**Kick-off: two-component polymer dispensing pump cart**

Contractors who fill joints in concrete floors need a cart that meters two liquids (polyurea, epoxy or polyurethane) in equal volumes and sends them to a hand-held wand. One worker fills it, steers it and dispenses. We plan 200 carts a year.

**Metering**
- Equal volumes within 5%, with liquids of 0.5 to 1.5 Pa·s, at up to 17 bar at the cart's outlets.
- At least 2.5 litres a minute, both liquids together, with the speed set from the wand.
- Each side takes a whole 19 litre pail in one filling, and can be shut off by one hand movement.
- The hoses and mixer stand 35 bar. A blocked hose must not take them beyond that.
- The cart is flushed with xylene after work, then oiled.

**What it connects to**
- Two hoses with 9/16-18, 37 degree flare ends.
- The wand's five-core cable, for a run button and a speed knob.
- An ordinary earthed 120 V, 15 A outlet.

**What it carries besides**
- One 5 gallon pail, 267 mm across its foot, of up to 20 kg.
- 5 kg of tools and spare mixers, the mixers up to 400 mm long.
- A grease gun with a 60 mm barrel, and the wand.

**Handling**
- It passes an 800 mm doorway and is no longer than 1,300 mm.
- It weighs under 80 kg empty, so that two people can lift it into a van.
- The hands hold it 850 to 1,050 mm above the floor, and push or pull with up to 200 N.

**Surroundings**
- Indoor sites up to 35 °C, with concrete dust and splashes of resin. Fingers must be kept out of moving parts.

Processes and suppliers are open.

---

**What the brief comes down to**

Each side delivers 1.25 l/min at 17 bar. The worst loads are a blocked hose, the full cart's whole weight on one wheel, and a pull on the handle. Full to the brim, with pail and tools, the cart weighs about 160 kg, or 1,600 N.

**Decisions**

1. **Equal volumes come from two equal gear pumps on one chain.** Two piston pumps would also meter. With a 40 mm bore and 100 mm stroke each needs 10 strokes a minute and 2.1 kN on its rod at 17 bar, and the bead stops at every reversal. Two motors matched by electronics lose the ratio when one lags. One No. 35 chain round two 20-tooth sprockets cannot slip, so both pumps turn at the same speed.

2. **The tanks stand above the pumps.** Drawing from pails on the floor through 1.5 m of 12 mm hose costs 128·μ·L·Q/(π·d⁴) = 0.92 bar at 1.5 Pa·s. That is almost a full vacuum, and the pump would starve. The same sum for a drop of 150 mm, even at the narrowest bore of 13 mm all the way, gives 0.07 bar. Each liquid therefore falls through a slotted screen, a cone and a quarter-turn ball valve into the top of its pump.

3. **Pump size and speed.** The gears have module 1.5, 17 teeth and a 32 mm pocket, which gives about 7.5 cm³ a turn. A 170 rpm gearmotor with a 25-tooth sprocket turns the pumps at 170 × 25/20 = 212 rpm. Together they give 2 × 7.5 × 212 = 3.2 l/min before slip.

4. **Motor.** At 17 bar each pump needs p·V/2π = 2.03 N·m. The motor then needs 2 × 2.03 × 1.25 / 0.7 = 7.2 N·m at 70% efficiency, against 13 N·m rated. A variable-frequency drive makes three phases from the 120 V supply and takes its speed from the wand.

5. **A relief valve sits in each pump.** The drive's current limit alone is no protection. The motor's full 13 N·m on one pump is 10.4 N·m there, or 87 bar. A ball on a 4 mm seat, held by 31 N, opens at 31/12.6 = 2.5 MPa, or 25 bar, and returns the liquid to the inlet.

6. **The tanks hang by their shoulders.** Standing them on their outlets would put up to 300 N each through a plastic thread. Instead a 5 mm steel deck holds each shoulder. The jaw's radius is 154 mm and the shoulder's is 163 mm, so they still overlap by 5 mm when the tank has shifted its full 4 mm, though there only the shoulder's rounded corner bears. The pumps bolt up through slots with 4 mm of travel each way, so they meet the hanging tank without loading it.

7. **One folded plate carries the drive.** It is 4 mm steel and holds the pumps and motor in front and the chain behind. Slots open at the top let a pump lift out with its sprocket on. One idler slides from 213 to 231 mm above the floor to tension the chain.

8. **Frame and wheels.** Two overlapping bows of 32 × 3 mm square tube form the base. A post, a bent rail and a bent upright carry the deck. With half the tanks' weight and the toolbox, 350 N, at mid-span of 719 mm, the rail sees 63 N·m / 2,900 mm³ = 22 MPa. The 254 mm wheels run on a 16 mm C45 axle. All 1,600 N on one wheel, 59 mm out from its support, gives 235 MPa, where normalised C45 yields at about 340. A 12 mm axle would see 557 MPa and bend. Swivel casters under the handle do the steering.

9. **Carrying places.** The pail stands in a folded tray above one wheel, raised by a bracket on the base. The tray has no wall toward the hood, because the hood lifts out there. A folded steel stop closes that side; its two screws come out before the hood does. The toolbox lies along the rail, with two hooks for the wand beneath it. A 76 mm tube takes the grease gun.

10. **Liquids and seals.** Tanks and lids are HDPE, pump bodies and flanges cast iron, gears case-hardened 16MnCr5 and seals FKM, which bears xylene, isocyanate and polyol. The relief plug's captive seal has no material set yet, and must be ordered in FKM too.

11. **Covers.** A clear PETG hood covers the motor and a clear PET guard the chain, which stays in sight. Two tongues on the guard close the pump shafts' slots to fingers. The control box hangs in the hood's sloping end, behind a gasketed panel.

**Making 200 a year**

No piece justifies a hard stamping die or an injection mould; the panel gasket takes a steel-rule die.

- Frame and handle tubes: sawn, or draw-bent at 100 mm radius (140 mm in the handle), then MIG-welded in a jig and powder-coated.
- Plates, deck, toolbox, tray, pail stop and brackets: laser-cut and folded where they need it, with reliefs where the folds of a pan meet.
- Tanks and lids: rotationally moulded with an even 4 mm wall, openings cut afterwards.
- Hood: thermoformed with 4 degrees of draft. Guard: laser-cut and folded hot.
- Pump bodies and flanges: milled from block, with each joint face and its seats in one clamping.
- Gears: turned, hobbed, hardened and ground. Sprockets: turned, milled and broached.
- Bought: gearmotor, drive, valves, fittings, chain, idlers, wheels, casters, bushes, seals, hinges, electrical parts and fasteners.

**Assembly**

1. Weld the frame with its plate, deck and toolbox, then coat it. Fit tube plugs and handle.
2. Build each pump with its valve and fittings, and bolt it on finger-tight.
3. Fit the motor on wedge-locking washers, then keys, sprockets, idlers and chain.
4. Fit the chain guard, axle, wheels and casters.
5. Wire the control box and close it into the hood.
6. Screw the tanks down onto their nipples, and add screens and lids. Take the guard off, tighten the pump bolts, tension the chain and refit the guard.
7. Fit the tray and the toolbox lid, then the hood, and the pail's stop last. Tie up the motor cable's spare coil, clear of the floor.

**Check against the brief**

| Target | Verdict |
|---|---|
| Equal within 5% | To be tested. Speeds are equal, but slip differs with viscosity and weighs most at low speed. The ratio is lost while a relief valve is open |
| 2.5 l/min | To be tested at 17 bar; 3.2 before slip, about 3.0 estimated under pressure |
| 19 litre pail | Met: the 292 mm bore holds 20.8 litres over its straight 311 mm. One worker filling and steering is to be tested: the pail must be lifted over a rim 440 + 427 = 867 mm up, and the full cart turned with no more than 200 N |
| Shut-off | Met: a quarter turn |
| Hoses below 35 bar | To be tested at full flow; opens at 25 bar. A stuck valve is not covered: the motor could then reach 87 bar. Each outlet therefore needs a burst disc that opens below 35 bar and drains to its tank; the full-flow test must set its rating |
| Xylene, then oil | To be tested: FKM bears both, but xylene swells HDPE and must not stand in the tanks. Ketones are ruled out, and amine hardeners shorten the seals' life. Xylene vapour can also catch fire, as it flashes at about 27 °C: where it gathers must be worked out, and the electrical parts there explosion-protected or moved away, which costs money and room |
| Hoses, wand cable, supply | Met: flare elbows, five-pole socket, 12 A main fuse |
| Pail | Met for room: 278 mm between the tray's walls, about 275 past the head of the stop's screw. Met for hold on slopes: the pail overhangs the floor toward the hood by about 34 mm when centred, and without the stop only the hood would hold it there. The stop stands 139 mm from the tray's middle, so the foot can move 139 − 133.5 = 5.5 mm that way, and the pail's middle stays 94 mm inside the floor's edge. Filled 340 mm high, it tips there only beyond atan(94/170) = 29°. Its whole 200 N at the middle of the stop's 181 mm gives 200 × 181 / 4 / 64 mm³ = 141 MPa, under the 235 MPa yield of its S235. Knocks at floor joints are to be tested with a full pail. The tray's bracket, of S355, sees about 76 MPa at 200 N |
| Tools, mixers, grease gun, wand | Met for tools and mixers: the box is 462 mm long inside. Grease gun to be tested: its sleeve is 72 mm wide but has no floor, so the gun must hang by its head. Wand to be tested: the open toolbox lid rests on the same hooks |
| 800 mm doorway | Met: 713 mm, from tray to deck fold |
| 1,300 mm length | Met as drawn: 1,137 mm. Axle and casters lack 290 − 219 = 71 and 290 − 284 = 6 mm, which makes about 1,214 mm if the frame grows with them; to be checked on the new wheelbase |
| 80 kg | To be weighed; estimate 67 kg |
| Handle height | Met: 954 mm |
| 200 N on the handle | Strength met: 200 × 143 mm / 1,230 mm³ = 23 MPa where it leaves the post, and at most 200 × 778 / 2,520 = 62 MPa at the post's foot; both tubes are S235, good for 235 MPa. Not met against a blocked wheel with empty tanks, and to be tested once the wheels have moved. To stay down the cart needs 200 × 954 / 657 = 290 mm from its centre of gravity to axle and casters; from midway between the tanks it has 219 and 284, so it would tip. Both must move outward, how far to be worked out from the weighed cart, which may grow longer |
| 35 °C | To be tested: the hood has vents but no fan |
| Dust, splashes | To be tested: gasket, sealant and splash-proof panel parts |
| Fingers | To be tested with a probe |

Trade-offs I accept:
- Liquids thinner than 0.5 Pa·s slip more and may miss ratio and flow.
- The pump bolts lie behind the sprockets and need an open spanner.
- Pumps are exchanged as units.
- The deck and the tray's bracket are folded at an inside radius of one thickness, so the first pieces must be checked for cracks.
- An axle block can be welded in upside down, so a bar through both holes and a check of their height belong in the welding jig.

**Open points**

Not yet in the model that follows:

- Burst discs, wheelbase, FKM for the relief plug's seal and protection against a xylene fire: these hold up its release.

design.py (build123d, millimetres) builds the pieces and their assembly, and ends with product, the parts list, where each made piece names the folder of its shop programs. Part 1 of 3:

FILE: design.py
"""Two-component polymer pump cart: a gearmotor turns two gear pumps by one chain, each under its own tank."""
from math import asin, atan2, cos, degrees, pi, radians, sin, sqrt, tan

from build123d import *


# Frame, of square tube
TUBE, TUBE_WALL, TUBE_CORNER, BEND_R = 32, 3, 4, 100
BASE_TOP, RAIL_TOP, POST_TOP = 176, 797, 811
BASE_Z, BASE_UNDER, RISE = BASE_TOP - TUBE / 2, BASE_TOP - TUBE, RAIL_TOP - TUBE / 2 - BASE_TOP
POST_X, LEG_X, BOW_Y = -382, 337, 293
POST_WALL = 2.5  # leaves room for the coated handle and the tube's seam
REAR_Y = BOW_Y - 2 * TUBE
FRONT_BOW_L, REAR_BOW_L, BLOCK_L = 451, 342, 90
LAP_X = LEG_X - REAR_BOW_L
FRONT_BOW = [(FRONT_BOW_L, -BOW_Y, 0), (0, -BOW_Y, 0), (0, BOW_Y, 0), (FRONT_BOW_L, BOW_Y, 0)]
REAR_BOW = [(-REAR_BOW_L, -REAR_Y, 0), (0, -REAR_Y, 0), (0, REAR_Y, 0), (-REAR_BOW_L, REAR_Y, 0)]
TOP_RAIL = [(0, 0, 0), (0, 0, RISE), (POST_X + TUBE / 2 - LEG_X, 0, RISE)]
UPRIGHT = [(0, 0, 0), (0, 0, RISE), (0, TUBE / 2 - BOW_Y, RISE)]
SHEET, PLATE = 3, 6  # thicknesses
SEAM = 0.5  # between the folds of a pan
GUSSET = 36
WEEP_D, WEEP_Z = 4, 12  # a hole that vents and drains each upright
SLEEVE_D, SLEEVE_WALL, SLEEVE_L, SLEEVE_Z = 76.2, 2, 212, 382
HOOK_X, HOOK_L, HOOK_H, HOOK_T, NOTCH_W, NOTCH_H, HOOK_TIP = (-165, -135), 254, 30, 5, 42, 14, 18
DECK_W, DECK_FAR_W, DECK_D, DECK_T, DECK_FOLD, DECK_PLAY = 450, 570, 360, 5, 32, 4
RIB_TOP, RIB_FOOT = (42, 154), (119, 34)  # under the deck, from the centre of the upright's bend

# Handle
HANDLE, HANDLE_WALL, HANDLE_R, HANDLE_Z, HANDLE_FOOT = 25.4, 2, 140, 954, 700
HANDLE_Y = POST_WALL - (TUBE - HANDLE) / 2  # its bolt presses it against the post's near wall
BAR_X, BAR_D, BAR_WALL, BAR_L, GRIP_D, GRIP_L = -716, 22, 2, 400, 28, 115
HANDLE_PATH = [(0, 0, 0), (0, 0, HANDLE_Z - HANDLE_FOOT), (BAR_X + BAR_D / 2 - POST_X, 0, HANDLE_Z - HANDLE_FOOT)]
CHEEK_L = 59
LOCK_Z, LOCK_BOLT_L = 740, 40  # the handle's bolt, behind the post
WELD_NUT_H, WELD_NUT_HOLE = 6.5, 10.5  # DIN 929 M8

# Wheels and casters
WHEEL_D, WHEEL_W, RIM_D, HUB_D, AXLE_X, WHEEL_Y = 254, 48, 205, 46, 219, 304
AXLE_D, AXLE_HOLE, AXLE_L, AXLE_DROP = 16, 16.5, 674, BASE_Z - TUBE - WHEEL_D / 2
AXLE_WASHER_T, WHEEL_PLAY = 3, 0.5
CLIP_Y, CLIP_GROOVE_D, CLIP_GROOVE_W = WHEEL_Y + WHEEL_W / 2 + WHEEL_PLAY + AXLE_WASHER_T, 12, 1.35  # DIN 6799 size 12
SPACER_D, SPACER_WALL, SPACER_L = 21.3, 2.3, WHEEL_Y - WHEEL_W / 2 - WHEEL_PLAY - REAR_Y - TUBE / 2  # 1/2 in pipe
CASTER_X, CASTER_Y, CASTER_D, CASTER_TRAIL, CASTER_PLATE, WELD_LAND = -321, 244, 102, 37, 185, 5
CASTER_H = BASE_UNDER - PLATE
STEM_D, STEM_L = 12, 24  # the caster's stem

# Toolbox
BOX_W, BOX_D, BOX_H, BOX_CHAMFER, BOX_T, BOX_BACK = 466, 198, 55, 53, 2, -8
FINGER_W, FINGER_D = 100, 44  # a notch in the back wall, to lift the lid by
LID_SHUT, LID_BACK = -90, 127.3  # on the box, and folded out onto the wand hooks
HINGE_X, HINGE_L, LEAF_W, LEAF_T, KNUCKLE_R = 141, 76, 33, 1.5, 3.5
HINGE_HOLES = [(-25, 20), (0, 25), (25, 20)]  # along the pin, and away from it
HINGE_Y, HINGE_Z = BOX_BACK - BOX_D - KNUCKLE_R, RAIL_TOP + BOX_H - KNUCKLE_R
LEAF_HOLES = [(side * HINGE_X + x, reach) for side in (-1, 1) for x, reach in HINGE_HOLES]

# Tray for a 5 gallon pail, 267 across at its foot, and its bracket
TRAY_X, TRAY_Y, TRAY_Z, TRAY_H, TRAY_R, TRAY_SIDE = 265, -209, 285, 37, 142, 60
TRAY_OUTLINE = [(-TRAY_R, 38), (-TRAY_R, -TRAY_SIDE), (-TRAY_SIDE, -TRAY_R), (TRAY_SIDE, -TRAY_R), (TRAY_R, -TRAY_SIDE), (TRAY_R, 104), (48, 152)]
STAND_Y, STAND_T, STAND_LEFT, STAND_RIGHT, STAND_FOOT, STAND_SHELF = -125, 5, -47, 70, 80, 135  # foot and shelf
STAND_BOLTS = [(0, -97), (0, -61)]  # on the rear bow
CRUSH_D, CRUSH_WALL, CRUSH_L, CRUSH_HOLE, CRUSH_WASHER_T = 16, 3, 30, 16.5, 1.6  # sleeves that keep the bolts from denting it
TRAY_SCREWS = [(x, y) for x in (40, 122) for y in (-32, 32)]  # from the tray's middle
SHELF_SCREWS = [(TRAY_X - LEG_X + x, TRAY_Y - STAND_Y + y) for x, y in TRAY_SCREWS]
STOP_T, STOP_H, STOP_Z, STOP_LAP, STOP_REACH, STOP_HOLE = 4, 24, 10, 28, 39, 13  # closes the tray's open side; its holes are measured from its ends

# Tanks; heights from the outlet
TANK_X, TANK_Y, TANK_Z, TANK_WALL = 181, 172, 440, 4
TANK_R, COLLAR_R, MOUTH_R, FLOOR_R, OUTLET_D = 150, 163, 166, 25, 30
BOSS_FLATS, BOSS_FLANGE_T = 38, 3  # the boss has a weld flange as wide as the tank's floor
CONE_H, SHOULDER_H, COLLAR_H, TANK_H = 51, RAIL_TOP + DECK_T - TANK_Z, 395, 427  # the shoulder lies on the deck
LID_PLAY, LID_RIM = 2.5, -38
LID_R = MOUTH_R + LID_PLAY + TANK_WALL
DISH_R, DISH_H = 148, 10  # the lid's sunk and crowned middle
ROTO_R, SHOULDER_R, LID_TAPER = 6, 3, 0.8  # round corners and the lid's draft
SCREEN_D, SCREEN_T, SCREEN_SLOT, SCREEN_PITCH = 110, 1, 1, 4
WIRE_D, LOOP_R, LOOP_H, SPIGOT_L = 3, 7, 375, 40  # the screen's stem
CONE_SLOPE = CONE_H / (TANK_R - FLOOR_R)
SCREEN_Z = TANK_Z + (SCREEN_D / 2 - FLOOR_R) * CONE_SLOPE + TANK_WALL * sqrt(1 + CONE_SLOPE**2)

# Fittings: 3/4-14 NPT pipe threads, 7/8-14 UNF O-ring ports (SAE J1926), 9/16-18 flare outlets (SAE J514)
# The product ends at the outlets and at the wand's socket: hoses and wand are left off
NPT_D, PORT_D, FLARE_D, PITCH_14 = 26.7, 22.2, 14.3, 25.4 / 14
VALVE_Z, NIPPLE_Z, PIPE_BORE = 373, (326, 414), 18
LEVER_ROOT, LEVER_X, LEVER_KNEE, LEVER_L, LEVER_W, LEVER_T = 30.5, 45, 32, 106, 16, 3
ELBOW_DROP, ELBOW_REACH, ELBOW_TURNS = 31, 32, (-125, -55)
BOSS_THREAD, NIPPLE_THREAD, ADAPTER_THREAD, STUD_THREAD = (-16, 0), (8, 24), (28, 11), (-3, -12.7)  # from and to
STUD_NECK_D, PORT_CORD = 19.6, 2.46  # O-ring -910
VALVE_THREADS, BALL_R, SPINDLE_D = [(-35, -19), (31, 15)], 14, 8

# Gear pumps; x and y across, z along the shafts from the joint face
PUMP_Z, PUMP_W, PUMP_H, PUMP_L, FLANGE_T, FLANGE_EAR = 248, 72, 78, 62, 21, 14
MODULE, GEAR_TEETH, BACKLASH, POCKET_L, SIDE_PLAY, TIP_PLAY = 1.5, 17, 0.1, 32, 0.03, 0.12
GEAR_X, POCKET_D = MODULE * GEAR_TEETH / 2, MODULE * (GEAR_TEETH + 2)  # 7.5 cm3 a turn
SHAFT_D, JOURNAL_D, JOURNAL_L, SHAFT_L = 12, 11.96, 13, 59
SHAFT_CHAMFER, JOURNAL_FILLET, CENTRE_L = 0.8, 1.5, 2.5
BUSH_D, BUSH_L, SEAL_D, SEAL_L, SEAT_CHAMFER = 16, 10, 22, 7, 0.3
BUSH_SEAT_L = 12  # the bushes lie sunk, clear of the fillets: the pocket alone sets the gears' end play
END_D, END_L = 13, 14.5  # room for the journal, behind the shoulder that each bush is pressed home on
BUSH_TIGHT, SEAL_TIGHT = 0.04, 0.2  # in H7 seats; the drive plate keeps the seal in
BUSH_BORE = 12.04  # ISO 4379, E6 as sold; pressing closes it to 12.01, which leaves the journal 0.05
TRAP_W, TRAP_L, TRAP_R, TRAP_H, TRAP_LAND = 10, 9, 4, 2, 4.2  # recesses that let out the liquid which the mesh traps
TRAPS = [(0, side * (TRAP_LAND + TRAP_L) / 2) for side in (-1, 1)]
DRAINS, DRAIN_D = [(-5.5, -3), (5.5, -3)], 4  # from behind the bushes to the inlet, so that the lip seal bears no pressure
RING_D, GROOVE_W, GROOVE_H = 62, 2.6, 1.5  # O-ring 60 x 2
PORT_SEAT_D, PORT_SEAT_L, PORT_TAPER = 23.9, 2.5, 15  # SAE J1926-1 size -10; the taper closes in a cone of 45 degrees
PORT_THROAT_R = PORT_SEAT_D / 2 - PORT_SEAT_L * tan(radians(PORT_TAPER))
PORT_THREAD_L, PORT_DRILL, PORT_L, PASSAGE_D = 20.5, 20.4, 23.5, 13  # 16.7 of full thread, and the tap's lead
PUMP_SCREWS = [(x, y) for x in (-28, 28) for y in (-31, 31)]
PUMP_MOUNTS, PUMP_WASHER_T = [(-13, -22), (-13, 22), (41, 0)], 1.6
M6_THREAD_L, M6_DRILL_L, HEAD_SEAT_D, HEAD_SEAT_L = 14, 17, 11, 7
DOWELS, DOWEL_D, DOWEL_L, DOWEL_SEAT = [(-17, 33), (32, -19)], 4, 16, 9  # they let the body on one way only
DOWEL_SLOT_W, DOWEL_FLOAT = 4.03, 0.5  # the flange takes the second dowel in a slot that points at the first
DOWEL_ANGLE = degrees(atan2(DOWELS[1][1] - DOWELS[0][1], DOWELS[1][0] - DOWELS[0][0]))

# Relief valve in the end of each pump: from 25 bar a ball lets the outlet back to the inlet; depths from the inlet's face
RELIEF_Z, BYPASS_D, CHAMBER_D, CHAMBER_L, ORIFICE_D, RELIEF_BALL_D = -52, 5, 9, 39, 4, 8
BYPASS_L, ORIFICE_L = 3 - RELIEF_Z, PUMP_H / 2 + TRAPS[1][1]
CAP_D, CAP_L, CAP_HEAD_D, CAP_HEAD_L, CAP_SEAT_D, CAP_THREAD_L = 10, 8, 14, 4, 15, 15  # screw plug M10 x 1
SPRING_D, SPRING_WIRE, SPRING_COILS, SPRING_FREE = 8, 1.2, 10, 26  # 5.8 N a mm, 31 N as fitted
BALL_DEPTH = CHAMBER_L - sqrt(RELIEF_BALL_D**2 - ORIFICE_D**2) / 2
SPRING_DEPTH = CAP_HEAD_L + CAP_L
SPRING_L = BALL_DEPTH - SPRING_DEPTH - sqrt(RELIEF_BALL_D**2 - (SPRING_D - 2 * SPRING_WIRE) ** 2) / 2

# Drive plate, in x and z of the cart
PLATE_Y, PLATE_T = TANK_Y + POCKET_L / 2 + FLANGE_T, 4
PLATE_BACK = PLATE_Y + PLATE_T
PLATE_LEFT, PLATE_NOTCH, PLATE_RIGHT = -239, 230, 258
PLATE_BOTTOM, PLATE_SHOULDER, PLATE_TOP, PLATE_PEAK = 148, 300, 352, 358
CROWN_LEFT, CROWN_RIGHT, CROWN_FOLD, EDGE_FOLD = -70, 122, 32, 42
SPARE_HOLES = [(-194, 293), (-143, 293), (-59, 297), (166, 293), (217, 293)]
SLOT_Z, SHAFT_SLOT_W = (213, 321), 19
PUMP_FLOAT = 4  # up and down in slots: each pump is bolted where its fittings bring it under the hanging tank
CLIP_SCREWS, EARTH_AT = [(-56, 331), (76, 331)], (-59, 264)
STANDOFFS = [(-87, 296), (-215, 195), (243, 262)]  # for the chain guard
GUARD_GAP, GUARD_SCREW = 40, (13, PLATE_Y + 22)
GUARD_Y, GUARD_TOP = PLATE_BACK + GUARD_GAP + SHEET, PLATE_TOP + 2 * PLATE_T + SHEET
TONGUE_W, TONGUE_L, TONGUE_Z = 36, 40, 310  # the guard's tongues keep fingers out of the pump shafts' slots

# Gearmotor, 170 rpm; with 25 to 20 teeth the two pumps give 3.2 litres a minute, and need 7.2 N m at 17 bar
MOTOR_X, MOTOR_Z, MOTOR_D, MOTOR_L, GEARHEAD_D = 38, 261, 119, 325, 134
MOTOR_BOLTS = [(x, y) for x in (-46, 46) for y in (-53, 53)]
TERMINAL_AT, TERMINAL_BOX = (-92, -5, 230), (52, 74, 70)
OUTPUT_DROP, OUTPUT_D, OUTPUT_SEAT, MOTOR_THREAD_L = 38, 16, 30, 20
MOTOR_LOCK_T, BRACKET_LOCK_T = 2.5, 1.8  # wedge-locking washers under the short screws that go into the motor

# Chain drive, ANSI No. 35
CHAIN_Y, CHAIN_PITCH, ROLLER_D, TOOTH_W, SEAT_R, FLANK_ANGLE = PLATE_BACK + 16, 9.525, 5.08, 4.3, 2.65, 28
TAPER_H, TAPER_W = 2.5, 0.8  # the teeth narrow toward their tips, to find the links
SPROCKET_L, SET_SCREW_Z, SET_SCREW_L, KEY_L, KEY_Y = 20, 12, 10, 16, CHAIN_Y + 8
PUMP_KEY_Z = KEY_Y - PLATE_Y + FLANGE_T
PUMP_SPROCKET = dict(teeth=20, hub=36, bore=SHAFT_D, key=4)
MOTOR_SPROCKET = dict(teeth=25, hub=44, bore=OUTPUT_D, key=5)
KEYWAY = {4: (2.5, 1.8), 5: (3, 2.3)}  # DIN 6885 depths in shaft and hub
IDLER_TEETH, IDLER_W, IDLERS = 19, 10, [(-38, 231), (114, 215.5)]  # the second tensions from 213 to 231: 120 to 134 degrees of wrap on the motor
IDLER_SPACER_D, IDLER_SPACER_L = 18, CHAIN_Y - IDLER_W / 2 - PLATE_BACK
PUMP_SHAFTS = [(side * TANK_X + GEAR_X, PUMP_Z) for side in (-1, 1)]
OUTPUT = (MOTOR_X, MOTOR_Z - OUTPUT_DROP)
CHAIN_RUN = [(PUMP_SHAFTS[0], PUMP_SPROCKET["teeth"]), (IDLERS[0], -IDLER_TEETH), (OUTPUT, MOTOR_SPROCKET["teeth"]),
             (IDLERS[1], -IDLER_TEETH), (PUMP_SHAFTS[1], PUMP_SPROCKET["teeth"])]  # negative: outside the loop

# Motor cover
COVER_H, COVER_T, DRAFT, COVER_CORNER, COVER_EDGE, COVER_LEFT, COVER_BACK = 182, 3, 4, 20, 8, -353, 60
COVER_RIM, COVER_END, COVER_UNDER = 0.1, PLATE_Y - 1, BASE_TOP + COVER_H - COVER_T
NECK_LEFT, NECK_RIGHT, NECK_END = -125, 138, COVER_END + 45
COVER_FRONT, COVER_RIGHT, WING_FRONT = -285, 306, -15  # the wing runs behind the tray
COVER_PLAN = [(COVER_LEFT, COVER_FRONT), (-35, COVER_FRONT), (112, -150), (150, WING_FRONT), (COVER_RIGHT, WING_FRONT), (COVER_RIGHT, COVER_BACK),
              (NECK_RIGHT, COVER_BACK), (NECK_RIGHT, NECK_END), (NECK_LEFT, NECK_END), (NECK_LEFT, COVER_BACK), (COVER_LEFT, COVER_BACK)]
STEP_AT, STEP_W, STEP_D, STEP_H = (-182, -112), 180, 175, 18  # raised in the roof
VENTS, VENT_D = [(110, 140), (166, 140)], 40  # in y and z; the motor's warm air leaves by both sides of the neck
BRACKET_W, BRACKET_H, BRACKET_LIP, BRACKET_HOLES = 52, 114, 35, (27, 100)
BRACKET_SCREW = (0, COVER_UNDER - BRACKET_HOLES[1] - MOTOR_Z)  # on the motor's end
CLIP_LEG, CLIP_W, CLIP_DROP, TOP_HOLE, WASHER_T = 32, 20, COVER_UNDER - CLIP_SCREWS[0][1], 22, 2
COVER_SCREWS = [(x, PLATE_Y - TOP_HOLE) for x, _ in CLIP_SCREWS] + [(MOTOR_X, PLATE_Y - MOTOR_L - TOP_HOLE)]

# Control box; x toward the viewer, y up and z out of the cover's sloping end
CASE_Y, CASE_Z, CASE_W, CASE_H, CASE_L, CASE_T, CASE_LIP = -110, 269, 150, 124, 118, 1.5, 20
PANEL_W, PANEL_H, PANEL_T, PANEL_R = 186, 138, 2, 6
GASKET_T, GASKET_GAP, GASKET_HOLE = 3, 2.2, (146, 114)  # the panel squeezes it until it lands on the heads of the box's screws
WINDOW_AT, WINDOW_D = (27, 1), 114  # in the cover
LIP_X = 86
PANEL_SCREWS = [(x, y) for x in (-LIP_X, LIP_X) for y in (-50, 50)]
BOX_SCREWS = [(x, y) for x in (-LIP_X, LIP_X) for y in (-34, 34)]  # hold the box in the cover while the panel is off
GLANDS_AT, MOTOR_GLAND_AT, GLAND_D, GLAND_HOLE = [(48, 37), (48, -26)], (45, -2), 20, 20.5  # M20 cord grips
LAMP_AT, FUSES_AT, BARREL_D, ROUND_HOLE = (16, 15), [(16, -38), (16, 40)], 12, 12.5  # fuses
SWITCH_AT, SWITCH_HOLE = (16, -12), (19.4, 12.9)
GLAND_THREAD_L, FUSE_L, LAMP_L, SWITCH_L, TAB_L, TAB_PITCH = 9, 30, 18, 11, 6, 7  # behind the panel
DRIVE_X, DRIVE_W, DRIVE_H, DRIVE_Z, DRIVE_THREAD_L = -34, 76, 102, 55, 10
SINK_W, SINK_H, SINK_BASE, SINK_Z, FINS, FIN_T, FIN_PITCH = 72, 20, 4, 13, 6, 2, 14
SINK_SCREWS = [(x, z) for x in (-26, 26) for z in (0, 2 * FIN_PITCH)]
CASE_EARTHS, PANEL_EARTH = [(56, 80), (56, 50)], (58, 5)  # the cord's earth has the first stud to itself
EARTH_STUD_L, EARTH_BOLT_L, EARTH_WASHER_T = 15, 10, 0.5  # toothed washers and flange bite on faces masked from the coat
DRIVE_TABS = {"L": (-2, 92), "N": (-2, 52), "earth": (-2, 20), "U": (-36, 70), "V": (-36, 58), "W": (-36, 46), "wand": (-30, 92)}
CORD_D, PLUG_D, PLUG_L, CONNECTOR_D, CONNECTOR_L = 9, 28, 42, 20, 48  # cords and their ends
CORD_X, PLUG_AT, CONNECTOR_AT = -359, (-342, 160), (POST_X, 90)
COIL_AT, COIL_R, TIE_W, TIE_T, TIE_HEAD = (-165, 0, 232), 40, 4.8, 1.3, 6  # the motor cable's spare length, tied up clear of the floor

BUTTON_L = 16  # one length for every M6 button head
CLEAR = {4: 4.5, 5: 5.5, 6: 6.6, 8: 9, 10: 10.5, 12: 13}  # clearance holes
FLATS = {4: 7, 5: 8, 6: 10, 8: 13, 10: 16, 12: 18}  # hexagons of bolts and nuts
CLINCH = {4: (5.4, 7.9, 2), 6: (8.7, 11, 4)}  # self-clinching nuts: hole, body, height
NYLON_NUT = {4: (3.2, 1.8), 6: (5.2, 1.8), 8: (6.8, 2.4), 10: (8.4, 3), 12: (10.8, 3.6)}  # ISO 10511: hexagon, collar
UP, DOWN, LEFT, RIGHT, NEAR, FAR = (0, 0, 1), (0, 0, -1), (-1, 0, 0), (1, 0, 0), (0, -1, 0), (0, 1, 0)
TO_NEAR, TO_FAR, FLIP = Rot(90, 0, 0), Rot(-90, 0, 0), Rot(180, 0, 0)  # where a piece's z points
CUT, STANDING = Mode.SUBTRACT, (Align.CENTER, Align.CENTER, Align.MIN)


# Features that several pieces share

def rod(d, z0, z1, mode=Mode.ADD):
    with Locations((0, 0, (z0 + z1) / 2)):
        Cylinder(d / 2, abs(z1 - z0), mode=mode)

def block(x, y, z, mode=Mode.ADD):
    with Locations(tuple(sum(span) / 2 for span in (x, y, z))):
        return Box(*(abs(b - a) for a, b in (x, y, z)), mode=mode)


def hexagon(flats, z0, z1, mode=Mode.ADD, plane=Plane.XY):
    with BuildSketch(plane.offset(z0)) as section:
        RegularPolygon(flats / 2, 6, major_radius=False)
    extrude(section.sketch, z1 - z0, mode=mode)


def ring(outside, bore, length):
    with BuildPart() as part:
        rod(outside, 0, length)
        rod(bore, 0, length, CUT)
    return part.part


def square_tube(points, size=TUBE, wall=TUBE_WALL, radius=BEND_R):
    with BuildPart() as part:
        with BuildLine() as path:
            FilletPolyline(points, radius=radius) if len(points) > 2 else Line(points)
        with BuildSketch(Plane(points[0], z_dir=Vector(points[1]) - Vector(points[0]))):
            RectangleRounded(size, size, TUBE_CORNER)
            RectangleRounded(size - 2 * wall, size - 2 * wall, TUBE_CORNER - wall, mode=CUT)
        sweep(path=path.line)
    return part.part

def fold(a, b, height, t, up=UP, ears=(0, 0)):
    """A square fold, inside radius t, on the edge a-b of a sheet that lies to its left. Ears close a pan's corners."""
    a, b = Vector(a), Vector(b)
    across = Plane(b, x_dir=(b - a).cross(Vector(up)), z_dir=a - b)
    with BuildPart() as part:
        with BuildSketch(across), Locations((0, 2 * t)):
            Circle(2 * t)
            Circle(t, mode=CUT)
            Rectangle(2 * t, 2 * t, align=(Align.MIN, Align.MAX), mode=Mode.INTERSECT)
            with Locations((t, 0)):
                Rectangle(t, t, align=Align.MIN)
        extrude(amount=(b - a).length)
        with BuildSketch(across.offset(-ears[1])), Locations((t, 2.5 * t)):
            Rectangle(t, height - 2.5 * t, align=Align.MIN)
        extrude(amount=(b - a).length + sum(ears))
    return part.part


def pan(outline, heights, t):
    """A sheet folded up along each side of its outline, with a relief at each corner; a height of 0 leaves that side open."""
    corners = [Vector(p) for p in outline + outline[:1]]
    ways = [(b - a).normalized() for a, b in zip(corners, corners[1:])]
    setbacks = [t * (v - u).length / (v + u).length for u, v in zip(ways[-1:] + ways, ways + ways[:1])]
    floor = [p + way * 2 * s + Vector(UP).cross(way) * 2 * t for p, way, s in zip(corners, ways + ways[:1], setbacks)]
    with BuildPart() as part:
        with BuildSketch():
            Polygon(*floor[:-1], align=None)
        extrude(amount=t)
        for k, (height, way) in enumerate(zip(heights, ways)):
            if height:
                add(fold(floor[k] + way * t / 2, floor[k + 1] - way * t / 2, height, t, ears=[s + (t - SEAM) / 2 for s in setbacks[k:k + 2]]))
    return part.part


# Frame

def make_front_bow():
    return square_tube(FRONT_BOW)


def make_rear_bow():
    with BuildPart() as part:
        add(square_tube(REAR_BOW))
        with Locations(STAND_BOLTS):
            Hole(CLEAR[8] / 2)
            rod(CRUSH_HOLE, -TUBE, 0, CUT)
    return part.part


def make_base_spacer():
    return square_tube([(-BLOCK_L / 2, 0, 0), (BLOCK_L / 2, 0, 0)])


def make_axle_block():
    with BuildPart() as part:
        add(make_base_spacer())
        with Locations(Pos(0, 0, -AXLE_DROP) * TO_NEAR):
            Hole(AXLE_HOLE / 2)
    return part.part


def standing_tube(points, wall=TUBE_WALL):
    with BuildPart() as part:
        add(square_tube(points, wall=wall))
        with Locations(Pos(0, 0, WEEP_Z) * TO_FAR):
            rod(WEEP_D, 0, TUBE, CUT)
    return part.part


def make_post():
    with BuildPart() as part:
        add(standing_tube([(0, 0, 0), (0, 0, POST_TOP - BASE_TOP)], POST_WALL))
        with Locations(Pos(0, 0, LOCK_Z - BASE_TOP) * TO_FAR):
            rod(WELD_NUT_HOLE, 0, TUBE, CUT)
    return part.part


def make_top_rail():
    return standing_tube(TOP_RAIL)


def make_upright():
    return standing_tube(UPRIGHT)


def make_gusset():
    with BuildPart() as part:
        with BuildSketch():
            Polygon((0, 0), (0, -GUSSET), (GUSSET, 0), align=None)
        extrude(amount=PLATE)
    return part.part


def make_caster_plate():
    """Lies under a corner of the front bow; its origin is the caster's stem."""
    x, y = POST_X - TUBE / 2 + WELD_LAND - CASTER_X, CASTER_Y - BOW_Y - TUBE / 2 + WELD_LAND
    lap = TUBE - 2 * WELD_LAND
    with BuildPart() as part:
        with BuildSketch() as plan:
            with Locations((x, y)):
                Polygon((0, 0), (CASTER_PLATE, 0), (CASTER_PLATE, lap), (lap, CASTER_PLATE), (0, CASTER_PLATE), align=None)
            fillet(plan.vertices().sort_by_distance((x, y, 0))[0], BEND_R + TUBE / 2 - WELD_LAND)
            Circle(CLEAR[STEM_D] / 2, mode=CUT)
        extrude(amount=PLATE)
    return part.part


def make_drive_plate():
    """The pumps bear on z = 0; the edges fold back round the chain."""
    left_foot, right_foot = (PLATE_LEFT, PLATE_BOTTOM), (PLATE_RIGHT, BASE_TOP)
    left, right = (PLATE_LEFT, PLATE_SHOULDER), (PLATE_RIGHT, PLATE_SHOULDER)
    crown = (CROWN_LEFT, PLATE_TOP), (CROWN_RIGHT, PLATE_TOP)
    reliefs = [(CROWN_RIGHT + PLATE_T, PLATE_PEAK), (CROWN_RIGHT + PLATE_T, PLATE_TOP), (CROWN_LEFT - PLATE_T, PLATE_TOP), (CROWN_LEFT - PLATE_T, PLATE_PEAK)]
    with BuildPart() as part:
        with BuildSketch():
            Polygon(left_foot, (PLATE_NOTCH, PLATE_BOTTOM), (PLATE_NOTCH, BASE_TOP), right_foot, right, *reliefs, left, align=None)
            for d, places in ((OUTPUT_D + 4, [OUTPUT]), (CLEAR[10], IDLERS[:1]), (8, SPARE_HOLES),
                              (CLINCH[6][0], [EARTH_AT]), (CLEAR[6], CLIP_SCREWS + STANDOFFS)):
                with Locations(places):
                    Circle(d / 2, mode=CUT)
            with Locations((-TANK_X, PUMP_Z), (TANK_X, PUMP_Z)), Locations(PUMP_MOUNTS):
                SlotCenterToCenter(2 * PUMP_FLOAT, CLEAR[6], rotation=90, mode=CUT)
            with Locations([(x, PLATE_PEAK) for x, _ in PUMP_SHAFTS]):  # open upward: a pump lifts out with its sprocket on
                SlotCenterToCenter(2 * (PLATE_PEAK - PUMP_Z + PUMP_FLOAT), SHAFT_SLOT_W, rotation=90, mode=CUT)
            with Locations((MOTOR_X, MOTOR_Z)), Locations(MOTOR_BOLTS):
                Circle(CLEAR[8] / 2, mode=CUT)
            with Locations((IDLERS[1][0], sum(SLOT_Z) / 2)):
                SlotCenterToCenter(SLOT_Z[1] - SLOT_Z[0], CLEAR[10], rotation=90, mode=CUT)
        extrude(amount=-PLATE_T)
        add(fold(left_foot, left, BOW_Y - TUBE / 2 - PLATE_Y, PLATE_T, DOWN))
        add(fold(*crown, CROWN_FOLD, PLATE_T, DOWN))
        add(fold(right, right_foot, EDGE_FOLD, PLATE_T, DOWN))
        add(fold((LAP_X - PLATE_T, PLATE_BOTTOM), (PLATE_LEFT + PLATE_T, PLATE_BOTTOM), EDGE_FOLD, PLATE_T, DOWN, ears=(0, PLATE_T - SEAM)))
        with Locations(Pos(GUARD_SCREW[0], PLATE_TOP, PLATE_Y - GUARD_SCREW[1]) * TO_FAR):
            rod(CLINCH[6][0], 0, 2 * PLATE_T, CUT)
    return part.part


def make_tank_deck():
    """Each tank hangs by its shoulder in a jaw that reaches two thirds of the way round; a fold stiffens the far arms."""
    with BuildPart() as part:
        with BuildSketch() as plan:
            Rectangle(DECK_W, DECK_D)
            Rectangle(DECK_FAR_W, DECK_D / 2, align=(Align.CENTER, Align.MIN))
            with Locations((-TANK_X, 0), (TANK_X, 0)):
                Circle(TANK_R + DECK_PLAY, mode=CUT)
            fillet([v for v in plan.vertices() if abs(v.X) > TANK_X and v.Y < TANK_R], PLATE)
        extrude(amount=DECK_T)
        add(fold((-DECK_FAR_W / 2, DECK_D / 2, DECK_T), (DECK_FAR_W / 2, DECK_D / 2, DECK_T), DECK_FOLD, DECK_T, DOWN))
        fillet(part.edges().filter_by(Axis.Y).group_by(Axis.Z)[0], SHEET)
    return part.part


def make_deck_rib():
    """Rides on the upright's bend, and carries the deck's far side."""
    top = BEND_R + TUBE / 2
    with BuildPart() as part:
        with BuildSketch():
            Polygon((RIB_TOP[0], RIB_FOOT[1]), RIB_FOOT, (RIB_TOP[1], top), (RIB_TOP[0], top), align=None)
            Circle(top, mode=CUT)
        extrude(amount=PLATE)
    return part.part


def make_wand_hook():
    with BuildPart() as part:
        with BuildSketch() as side:
            Rectangle(HOOK_L, HOOK_H, align=Align.MAX)
            with Locations((HOOK_TIP - HOOK_L, 0)):
                Rectangle(NOTCH_W, NOTCH_H, align=(Align.MIN, Align.MAX), mode=CUT)
            fillet([v for v in side.vertices() if v.X < -1], SHEET)
        extrude(amount=HOOK_T)
    return part.part


def make_grease_gun_sleeve():
    return ring(SLEEVE_D, SLEEVE_D - 2 * SLEEVE_WALL, SLEEVE_L)


# Toolbox

def toolbox_outline():
    x, c = BOX_W / 2, BOX_CHAMFER
    return [(c - x, 0), (x - c, 0), (x, c), (x, BOX_D), (-x, BOX_D), (-x, c)]


def make_toolbox():
    """The front wall is lower, to let the hinges pass under the shut lid."""
    with BuildPart() as part:
        add(pan(toolbox_outline(), [BOX_H - LEAF_T - 0.5] + [BOX_H] * 5, BOX_T))
        with Locations([Pos(x, 0, BOX_H - KNUCKLE_R - reach) * TO_FAR for x, reach in LEAF_HOLES]):
            rod(4.2, 0, BOX_T, CUT)
        with BuildSketch(Plane.XZ.offset(-BOX_D)), Locations((0, BOX_H)):
            SlotOverall(FINGER_W, FINGER_D)
        extrude(amount=BOX_T, mode=CUT)
    return part.part


def make_toolbox_lid():
    with BuildPart() as part:
        with BuildSketch() as plan:
            Polygon(*toolbox_outline(), align=None)
            fillet(plan.vertices(), BOX_T)
        extrude(amount=BOX_T)
    return part.part


# Handle, axle and tray

def make_handle():
    with BuildPart() as part:
        add(square_tube(HANDLE_PATH, HANDLE, HANDLE_WALL, HANDLE_R))
        with Locations(Pos(0, 0, LOCK_Z - HANDLE_FOOT) * TO_FAR):
            rod(CLEAR[8], 0, HANDLE, CUT)
    return part.part


def make_handle_cheek():
    with BuildPart() as part:
        with BuildSketch():
            Rectangle(CHEEK_L, HANDLE, align=(Align.MIN, Align.CENTER))
            Circle(GRIP_D / 2)
            Circle(BAR_D / 2 + 0.15, mode=CUT)
        extrude(amount=SHEET)
    return part.part


def make_cross_bar():
    return ring(BAR_D, BAR_D - 2 * BAR_WALL, BAR_L)


def make_axle():
    with BuildPart() as part:
        Cylinder(AXLE_D / 2, AXLE_L)
        chamfer(part.edges().filter_by(GeomType.CIRCLE), 1)
        with Locations((0, 0, CLIP_Y), (0, 0, -CLIP_Y - CLIP_GROOVE_W)):
            rod(AXLE_D, 0, CLIP_GROOVE_W, CUT)
            rod(CLIP_GROOVE_D, 0, CLIP_GROOVE_W)
    return part.part


def make_wheel_spacer():
    return ring(SPACER_D, SPACER_D - 2 * SPACER_WALL, SPACER_L)


def make_crush_sleeve():
    return ring(CRUSH_D, CRUSH_D - 2 * CRUSH_WALL, CRUSH_L)


def make_tray():
    with BuildPart() as part:
        add(pan(TRAY_OUTLINE, [TRAY_H] * 6 + [0], SHEET))
        corners = part.edges().group_by(Axis.Z)[-1].filter_by(lambda e: e.length < 2 * SHEET)
        fillet([corners.sort_by_distance((*TRAY_OUTLINE[k], TRAY_H))[0] for k in (0, -1)], SHEET)
        with Locations(TRAY_SCREWS):
            Hole(CLEAR[6] / 2)
        with Locations(stop_seats()):
            rod(CLEAR[6], STOP_T, STOP_T + SHEET, CUT)
    return part.part


def pail_stop_run():
    """The stop's inner face from above: along one wall of the tray, across the open side and along the other wall."""
    (a, u), (b, v) = [(Vector(end), (Vector(end) - Vector(wall)).normalized()) for end, wall in (TRAY_OUTLINE[:2], TRAY_OUTLINE[:-3:-1])]
    return [a - u * STOP_LAP, a + u * STOP_REACH, b + v * STOP_REACH, b - v * STOP_LAP]


def stop_seats():
    """On the stop's outside, where its nuts sit; z points into the tray."""
    a, b, c, d = pail_stop_run()
    u, v = (b - a).normalized(), (d - c).normalized()
    return [Plane(p - inward * STOP_T + Vector(0, 0, STOP_Z + STOP_H / 2), z_dir=inward)
            for p, inward in ((a + u * STOP_HOLE, u.cross(Vector(UP))), (d - v * STOP_HOLE, v.cross(Vector(UP))))]


def make_pail_stop():
    """Shares the tray's origin."""
    run = pail_stop_run()
    sides = [Vector(UP).cross((b - a).normalized()) for a, b in zip(run, run[1:])]
    skin = [p + (m + n) * (STOP_T / (1 + m.dot(n))) for p, m, n in zip(run, sides[:1] + sides, sides + sides[-1:])]
    with BuildPart() as part:
        with BuildSketch(Plane.XY.offset(STOP_Z)) as plan:
            Polygon(*skin[::-1], *run, align=None)
            for line, radius in ((run, STOP_T), (skin, 2 * STOP_T)):
                fillet([plan.vertices().sort_by_distance((p.X, p.Y))[0] for p in line[1:3]], radius)
        extrude(amount=STOP_H)
        with Locations(stop_seats()):
            rod(CLINCH[6][0], 0, STOP_T, CUT)
    return part.part


def make_tray_bracket():
    """A Z: its foot is bolted on the rear bow, its shelf under the tray."""
    t, high = STAND_T, TRAY_Z - BASE_TOP
    with BuildPart() as part:
        with BuildSketch(Plane.XZ):
            Polygon((STAND_LEFT, 2 * t), (TUBE / 2 + t, 2 * t), (STAND_RIGHT, high - 2 * t), (STAND_LEFT, high - 2 * t), align=None)
        extrude(amount=-t)
        add(fold((STAND_LEFT, 0, 2 * t), (TUBE / 2 + t, 0, 2 * t), STAND_FOOT, t, FAR).mirror(Plane.XY.offset(2 * t)))
        add(fold((STAND_RIGHT, t, high - 2 * t), (STAND_LEFT, t, high - 2 * t), STAND_SHELF, t, NEAR))
        with Locations((0, -STAND_Y)), Locations(STAND_BOLTS):
            Hole(CLEAR[8] / 2)
        with Locations(SHELF_SCREWS):
            Hole(CLEAR[6] / 2)
    return part.part


# Tanks

def tank_form(inset, top):
    """The tank's skin, or its inside, up to a height."""
    ease = inset * tan(atan2(CONE_H, TANK_R - FLOOR_R) / 2)
    knee = CONE_H + inset * (sqrt(1 + CONE_SLOPE**2) - CONE_SLOPE)
    corners = [(FLOOR_R - ease, inset), (TANK_R - inset, knee), (TANK_R - inset, SHOULDER_H + inset), (COLLAR_R - inset, SHOULDER_H + inset),
               (COLLAR_R - inset, COLLAR_H), (MOUTH_R - inset, COLLAR_H + 12), (MOUTH_R - inset, top)]
    with BuildPart() as part:
        with BuildSketch(Plane.XZ) as half:
            Polygon((0, inset), *corners, (0, top), align=None)
            for k, radius in ((1, ROTO_R - inset), (2, SHOULDER_R + inset), (3, ROTO_R - inset)):
                fillet(half.vertices().sort_by_distance(corners[k])[0], radius)
        revolve()
    return part.part


def make_tank():
    with BuildPart() as part:
        add(tank_form(0, TANK_H))
        add(tank_form(TANK_WALL, TANK_H), mode=CUT)
        Hole(OUTLET_D / 2)
    return part.part


def lid_form(inset, rim):
    """The lid's skin, or its inside, down to a height."""
    top = TANK_WALL - inset
    ease = inset * tan(radians(45 / 2))
    with BuildPart() as part:
        with BuildSketch(Plane.XZ) as half:
            Polygon((0, rim), (LID_R - inset, rim), (LID_R - LID_TAPER - inset, top), (DISH_R + ease, top),
                    (DISH_R + ease - DISH_H, top - DISH_H), (0, top), align=None)
            fillet(half.vertices().sort_by_distance((LID_R, top))[0], ROTO_R - inset)
        revolve()
    return part.part


def make_tank_lid():
    """Rests on the tank's rim at z = 0; its loose skirt lets air in."""
    with BuildPart() as part:
        add(lid_form(0, LID_RIM))
        add(lid_form(TANK_WALL, LID_RIM), mode=CUT)
    return part.part


def make_screen():
    reach = SCREEN_D // 2 - SCREEN_PITCH
    last = reach - reach % SCREEN_PITCH
    with BuildPart() as part:
        with BuildSketch():
            Circle(SCREEN_D / 2)
            for y in range(-last, last + 1, SCREEN_PITCH):
                length = round(sqrt(reach**2 - y**2)) - SCREEN_PITCH
                with Locations([(side * (length / 2 + SCREEN_PITCH), y) for side in (-1, 1)]):
                    SlotOverall(length, SCREEN_SLOT, mode=CUT)
            with GridLocations(0, 2 * LOOP_R, 1, 2):
                Circle(WIRE_D / 2 + 0.1, mode=CUT)
        extrude(amount=SCREEN_T)
    return part.part


def make_screen_stem():
    """A hairpin: its legs stand in the nipple and keep the screen over the outlet, its loop lifts it out."""
    with BuildPart() as part:
        with BuildLine(Plane.YZ) as path:
            Line((-LOOP_R, -SPIGOT_L), (-LOOP_R, LOOP_H))
            CenterArc((0, LOOP_H), LOOP_R, 180, -180)
            Line((LOOP_R, LOOP_H), (LOOP_R, -SPIGOT_L))
        with BuildSketch(Plane.XY.offset(-SPIGOT_L)), Locations((0, -LOOP_R)):
            Circle(WIRE_D / 2)
        sweep(path=path.line)
    return part.part


# Gear pumps

def gear_face(z, way):
    """What is sunk in a face that the gears run against: bush seats, their drains and the recesses of the mesh."""
    with Locations([Plane((x, 0, z), z_dir=(0, 0, way)) for x in (-GEAR_X, GEAR_X)]):
        rod(BUSH_D, 0, BUSH_SEAT_L, CUT)
        rod(END_D, 0, END_L, CUT)
        Cone(BUSH_D / 2 + SEAT_CHAMFER, BUSH_D / 2, SEAT_CHAMFER / tan(radians(30)), align=STANDING, mode=CUT)
    with Locations(DRAINS):
        rod(DRAIN_D, z, z + way * END_L, CUT)
    with BuildSketch() as recesses, Locations(TRAPS):
        RectangleRounded(TRAP_W, TRAP_L, TRAP_R)
    extrude(recesses.sketch, z + way * TRAP_H, mode=CUT)

def make_pump_body():
    with BuildPart() as part:
        Box(PUMP_W, PUMP_H, PUMP_L, align=(Align.CENTER, Align.CENTER, Align.MAX))
        rod(RING_D + GROOVE_W, 0, -GROOVE_H, CUT)
        rod(RING_D - GROOVE_W, 0, -GROOVE_H)
        with Locations((-GEAR_X, 0), (GEAR_X, 0)):
            rod(POCKET_D, 0, -POCKET_L, CUT)
        gear_face(-POCKET_L, -1)
        with Locations(PUMP_SCREWS):
            rod(6, 0, -M6_THREAD_L, CUT)
            rod(5, 0, -M6_DRILL_L, CUT)
        with Locations(DOWELS):
            rod(DOWEL_D, 0, -DOWEL_SEAT, CUT)
        with Locations(Pos(0, -PUMP_H / 2, -POCKET_L / 2) * TO_FAR, Pos(0, PUMP_H / 2, -POCKET_L / 2) * TO_NEAR):
            for d, depth in ((PORT_D, PORT_THREAD_L), (PORT_DRILL, PORT_L), (PASSAGE_D, PUMP_H / 2)):
                rod(d, 0, depth, CUT)
            Cone(PORT_SEAT_D / 2, PORT_THROAT_R, PORT_SEAT_L, align=STANDING, mode=CUT)
            with Locations((0, 0, PORT_SEAT_L)):
                Cone(PORT_THROAT_R, 0, PORT_THROAT_R, align=STANDING, mode=CUT)
        with Locations(TRAPS):
            rod(BYPASS_D, -POCKET_L, -BYPASS_L, CUT)
        with Locations(Pos(0, -PUMP_H / 2, RELIEF_Z) * TO_FAR):
            for d, depth in ((CAP_SEAT_D, CAP_HEAD_L), (CAP_D, CAP_THREAD_L), (CHAMBER_D, CHAMBER_L), (ORIFICE_D, ORIFICE_L)):
                rod(d, 0, depth, CUT)
    return part.part

def make_pump_flange():
    with BuildPart() as part:
        block((-PUMP_W / 2, PUMP_W / 2 + FLANGE_EAR), (-PUMP_H / 2, PUMP_H / 2), (0, FLANGE_T))
        gear_face(0, 1)
        with Locations((GEAR_X, 0)):
            rod(SEAL_D, FLANGE_T - SEAL_L, FLANGE_T, CUT)
        with Locations(DOWELS[0]):
            rod(DOWEL_D, 0, DOWEL_SEAT, CUT)
        with BuildSketch(), Locations(DOWELS[1]):
            SlotCenterToCenter(2 * DOWEL_FLOAT, DOWEL_SLOT_W, rotation=DOWEL_ANGLE)
        extrude(amount=DOWEL_SEAT, mode=CUT)
        with Locations((0, 0, FLANGE_T)):
            with Locations(PUMP_SCREWS):
                CounterBoreHole(CLEAR[6] / 2, HEAD_SEAT_D / 2, HEAD_SEAT_L)
            with Locations(PUMP_MOUNTS):
                rod(6, 0, -M6_THREAD_L, CUT)
                rod(5, 0, -M6_DRILL_L, CUT)
    return part.part


def make_relief_spring():
    return ring(SPRING_D, SPRING_D - 2 * SPRING_WIRE, SPRING_L)


def pump_gear(shaft_end):
    """Involute teeth of 20 degrees, cut on their shaft."""
    base, root, tip = GEAR_X * cos(radians(20)), GEAR_X - 1.25 * MODULE, (POCKET_D - TIP_PLAY) / 2
    half = (pi * MODULE / 2 - BACKLASH) / (2 * GEAR_X) + tan(radians(20)) - radians(20)
    rolls = [sqrt((tip / base) ** 2 - 1) * k / 4 for k in range(5)]
    flank = [Vector(base * sqrt(1 + u * u), 0).rotate(Axis.Z, degrees(half - u + atan2(u, 1))) for u in rolls]
    with BuildSketch() as tooth:
        with BuildLine():
            Line((0, 0), flank[0])
            Spline(flank)
            RadiusArc(flank[-1], (tip, 0), tip)
            mirror(about=Plane.XZ)
        make_face()
    with BuildPart() as part:
        rod(JOURNAL_D, -POCKET_L - JOURNAL_L, shaft_end)
        chamfer(part.edges().filter_by(GeomType.CIRCLE), SHAFT_CHAMFER)
        with Locations(Pos(0, 0, -POCKET_L - JOURNAL_L), Pos(0, 0, shaft_end) * FLIP):
            Cone(CENTRE_L * tan(radians(30)), 0, CENTRE_L, align=STANDING, mode=CUT)
        with BuildSketch(Plane.XY.offset(-SIDE_PLAY)) as wheel:
            Circle(root)
            with PolarLocations(0, GEAR_TEETH):
                add(tooth.sketch)
            fillet([v for v in wheel.vertices() if Vector(v).length < root + 0.01], 0.3 * MODULE)
        extrude(amount=2 * SIDE_PLAY - POCKET_L)
        fillet(part.edges(Select.NEW).filter_by(GeomType.CIRCLE), JOURNAL_FILLET)
    return part.part


def keyseat(d, key, z):
    with BuildSketch(Plane.YZ.offset(d / 2 - KEYWAY[key][0])) as seat, Locations((0, z)):
        SlotOverall(KEY_L, key, rotation=90)
    extrude(seat.sketch, key, mode=CUT)


def make_drive_gear():
    with BuildPart() as part:
        add(pump_gear(SHAFT_L))
        keyseat(SHAFT_D, PUMP_SPROCKET["key"], PUMP_KEY_Z)
    return part.part


def make_driven_gear():
    return pump_gear(JOURNAL_L)


# Chain drive

def pitch_radius(teeth):
    return CHAIN_PITCH / 2 / sin(pi / teeth)


def tip_diameter(teeth):
    return round(CHAIN_PITCH * (0.6 + 1 / tan(pi / teeth)), 1)


def toothed_disc(teeth):
    """A roller's seat lies on +x; straight flanks run out from it."""
    way = Vector(1, 0).rotate(Axis.Z, FLANK_ANGLE)
    foot = way.rotate(Axis.Z, 90) * SEAT_R
    head, tip = foot + way * ROLLER_D, tip_diameter(teeth) / 2
    with BuildPart() as part:
        with BuildSketch(Plane.XZ):
            Polygon((0, 0), (tip - TAPER_H, 0), (tip, TAPER_W), (tip, TOOTH_W - TAPER_W), (tip - TAPER_H, TOOTH_W), (0, TOOTH_W), align=None)
        revolve()
        with BuildSketch(), PolarLocations(pitch_radius(teeth), teeth):
            Circle(SEAT_R)
            Polygon((foot.X, -foot.Y), (head.X, -head.Y), head, foot, align=None)
        extrude(amount=TOOTH_W, mode=CUT)
    return part.part


def sprocket(teeth, hub, bore, key):
    with BuildPart() as part:
        add(toothed_disc(teeth))
        rod(hub, 0, SPROCKET_L)
        chamfer(part.edges().sort_by(Axis.Z)[-1], 1)
        Hole(bore / 2)
        block((0, bore / 2 + KEYWAY[key][1]), (-key / 2, key / 2), (0, SPROCKET_L), CUT)
        with Locations(Pos(0, 0, SET_SCREW_Z) * TO_FAR):
            rod(6, 0, hub / 2, CUT)
    return part.part


def make_pump_sprocket():
    return sprocket(**PUMP_SPROCKET)


def make_motor_sprocket():
    return sprocket(**MOTOR_SPROCKET)


def make_idler_spacer():
    return ring(IDLER_SPACER_D, CLEAR[10], IDLER_SPACER_L)


def chain_rollers():
    """The centres of the rollers in x and z: round each sprocket, then along the tangent to the next."""
    wheels = [(Vector(centre), pitch_radius(teeth), teeth) for centre, teeth in CHAIN_RUN]
    pairs = list(zip(wheels, wheels[1:] + wheels[:1]))
    headings = [atan2((d - c).Y, (d - c).X) + asin((r - s) / (d - c).length) for (c, r, _), (d, s, _) in pairs]
    rollers, link = [], 0
    for ((c, r, teeth), (d, s, _)), arrive, leave in zip(pairs, headings[-1:] + headings, headings):
        wrapped = (leave - arrive) * teeth / (2 * pi) % abs(teeth)
        links = wrapped + sqrt((d - c).length ** 2 - (r - s) ** 2) / CHAIN_PITCH
        while link < links:
            a = arrive + min(link, wrapped) * 2 * pi / teeth
            rollers.append(c + Vector(sin(a), -cos(a)) * r + Vector(cos(a), sin(a)) * max(link - wrapped, 0) * CHAIN_PITCH)
            link += 1
        link -= links
    return rollers[:len(rollers) // 2 * 2]


# Covers and control box

def cover_form(inset=0, rim=COVER_RIM):
    """The closed shape of the cover's skin, or of its inside, down to a height."""
    with BuildPart() as part:
        with BuildSketch(Plane.XY.offset(rim)):
            Polygon(*COVER_PLAN, align=None)
            offset(amount=-inset, kind=Kind.INTERSECTION) if inset else None
        extrude(amount=COVER_H - inset - rim)
        draft(part.faces().filter_by(Axis.Z, reverse=True), Plane.XY, DRAFT)
        corners = [e for e in part.edges() if abs(e.tangent_at().Z) > 0.5]
        hollow = [e for e in corners if abs(e.center().X) < TANK_X and -COVER_BACK < e.center().Y < TANK_Y]
        fillet(hollow, COVER_CORNER + inset)
        fillet([e for e in corners if e not in hollow], COVER_CORNER - inset)
        fillet(part.edges().group_by(Axis.Z)[-1], COVER_EDGE - inset)
        with BuildSketch(Plane.XY.offset(COVER_H - inset)), Locations(STEP_AT):
            RectangleRounded(STEP_W - 2 * inset, STEP_D - 2 * inset, COVER_CORNER - inset)
        extrude(amount=STEP_H, taper=DRAFT)
        fillet(part.edges().group_by(Axis.Z)[-1], COVER_EDGE - inset)
        fillet(part.faces().filter_by(Axis.Z).sort_by(Axis.Z)[-2].inner_wires()[0].edges(), COVER_T + inset)
    return part.part


def panel_plane(floor=0):
    """The cover's sloping end, at the middle of the control panel."""
    slope = radians(DRAFT)
    return Plane((COVER_LEFT + (CASE_Z - BASE_TOP) * tan(slope), CASE_Y, CASE_Z - floor), x_dir=NEAR, z_dir=(-cos(slope), 0, sin(slope)))


def make_motor_cover():
    with BuildPart() as part:
        add(cover_form())
        add(cover_form(COVER_T), mode=CUT)
        split(bisect_by=Plane.XZ.offset(-COVER_END))
        with BuildSketch(panel_plane(BASE_TOP)):
            with Locations(WINDOW_AT):
                Circle(WINDOW_D / 2)
            for d, places in ((CLEAR[5], PANEL_SCREWS), (CLEAR[4], BOX_SCREWS)):
                with Locations(places):
                    Circle(d / 2)
        extrude(amount=2 * COVER_T, both=True, mode=CUT)
        with Locations(COVER_SCREWS):
            Hole(CLEAR[6] / 2)
        with Locations([Pos(0, y, z) * Rot(0, 90, 0) for y, z in VENTS]):
            rod(VENT_D, NECK_LEFT, NECK_RIGHT, CUT)
    return part.part


def make_cover_bracket():
    """Hangs from its top at y = 0, with z = 0 against the motor's end."""
    with BuildPart() as part:
        with BuildSketch() as face, Locations((0, -2 * SHEET)):
            Rectangle(BRACKET_W, BRACKET_H - 2 * SHEET, align=(Align.CENTER, Align.MAX))
            fillet(face.vertices().group_by(Axis.Y)[0], 6)
        extrude(amount=SHEET)
        add(fold((BRACKET_W / 2, -2 * SHEET), (-BRACKET_W / 2, -2 * SHEET), BRACKET_LIP, SHEET))
        with Locations([(0, -drop) for drop in BRACKET_HOLES]):
            Hole(CLEAR[6] / 2)
        with Locations(Pos(0, 0, TOP_HOLE) * TO_FAR):
            Hole(CLINCH[6][0] / 2)
    return part.part


def make_cover_clip():
    with BuildPart() as part:
        with BuildSketch():
            Rectangle(CLIP_LEG, SHEET, align=Align.MIN)
            Rectangle(SHEET, CLIP_LEG, align=Align.MIN)
        extrude(amount=CLIP_W / 2, both=True)
        with Locations(Pos(TOP_HOLE, 0) * TO_FAR):
            Hole(CLINCH[6][0] / 2)
        with Locations(Pos(0, CLIP_DROP) * Rot(0, 90, 0)):
            Hole(CLEAR[6] / 2)
    return part.part


def make_chain_guard():
    """Stands between the drive plate's end folds; three folds roof the chain."""
    left, right, eaves = PLATE_LEFT - 3 * SHEET, PLATE_RIGHT + 3 * SHEET, PLATE_SHOULDER + 2 * SHEET
    outline = [(left, BASE_UNDER - SHEET), (right, BASE_UNDER - SHEET), (right, eaves), (CROWN_RIGHT + 2 * SHEET, GUARD_TOP), (CROWN_LEFT - 2 * SHEET, GUARD_TOP), (left, eaves)]
    with BuildPart() as part:
        add(pan(outline, [0, 0] + [GUARD_GAP + SHEET] * 3 + [0], SHEET))
        block((LAP_X - SHEET, LAP_X + BLOCK_L + SHEET), (BASE_UNDER, BASE_TOP + SEAM), (0, SHEET), CUT)
        for (x, _), (a, b) in zip(PUMP_SHAFTS, (outline[4:], outline[2:4])):
            slope, root = (Vector(b) - a).normalized(), GUARD_GAP - SHEET - SEAM
            with Locations(Plane(slope * slope.dot(Vector(x, TONGUE_Z) - a) + a, x_dir=slope, z_dir=UP)):
                block((-TONGUE_W / 2 - SHEET, TONGUE_W / 2 + SHEET), (0, SHEET), (root, GUARD_GAP + SHEET), CUT)
                add(fold((-TONGUE_W / 2, 0, root), (TONGUE_W / 2, 0, root), TONGUE_L, SHEET, FAR))
        with Locations(STANDOFFS):
            Hole(CLEAR[6] / 2)
        with Locations(Pos(GUARD_SCREW[0], GUARD_TOP, GUARD_Y - GUARD_SCREW[1]) * TO_NEAR):
            rod(CLEAR[6], 0, SHEET, CUT)
    return part.part


def make_control_box():
    """A pan on its back at z = 0, with a lip turned out on two sides. Its corners are welded shut; the beads are left off"""
    x, y, t = CASE_W / 2, CASE_H / 2, CASE_T
    with BuildPart() as part:
        add(pan([(-x, -y), (x, -y), (x, y), (-x, y)], [CASE_L, CASE_L - 2 * t] * 2, t))
        for s in (-1, 1):
            add(fold((s * (x - t), s * (y - 2 * t), CASE_L - 2 * t), (s * (x - t), -s * (y - 2 * t), CASE_L - 2 * t), CASE_LIP, t, (s, 0, 0)))
        with Locations(PANEL_SCREWS + BOX_SCREWS):
            Hole(CLINCH[4][0] / 2)
        with Locations(MOTOR_GLAND_AT):
            Hole(GLAND_HOLE / 2)
        with Locations(Pos(0, -y) * TO_NEAR):
            with Locations((DRIVE_X, SINK_Z)), Locations(SINK_SCREWS):
                rod(CLEAR[4], 0, -t, CUT)
            with Locations(CASE_EARTHS):
                rod(4, 0, -t, CUT)
    return part.part
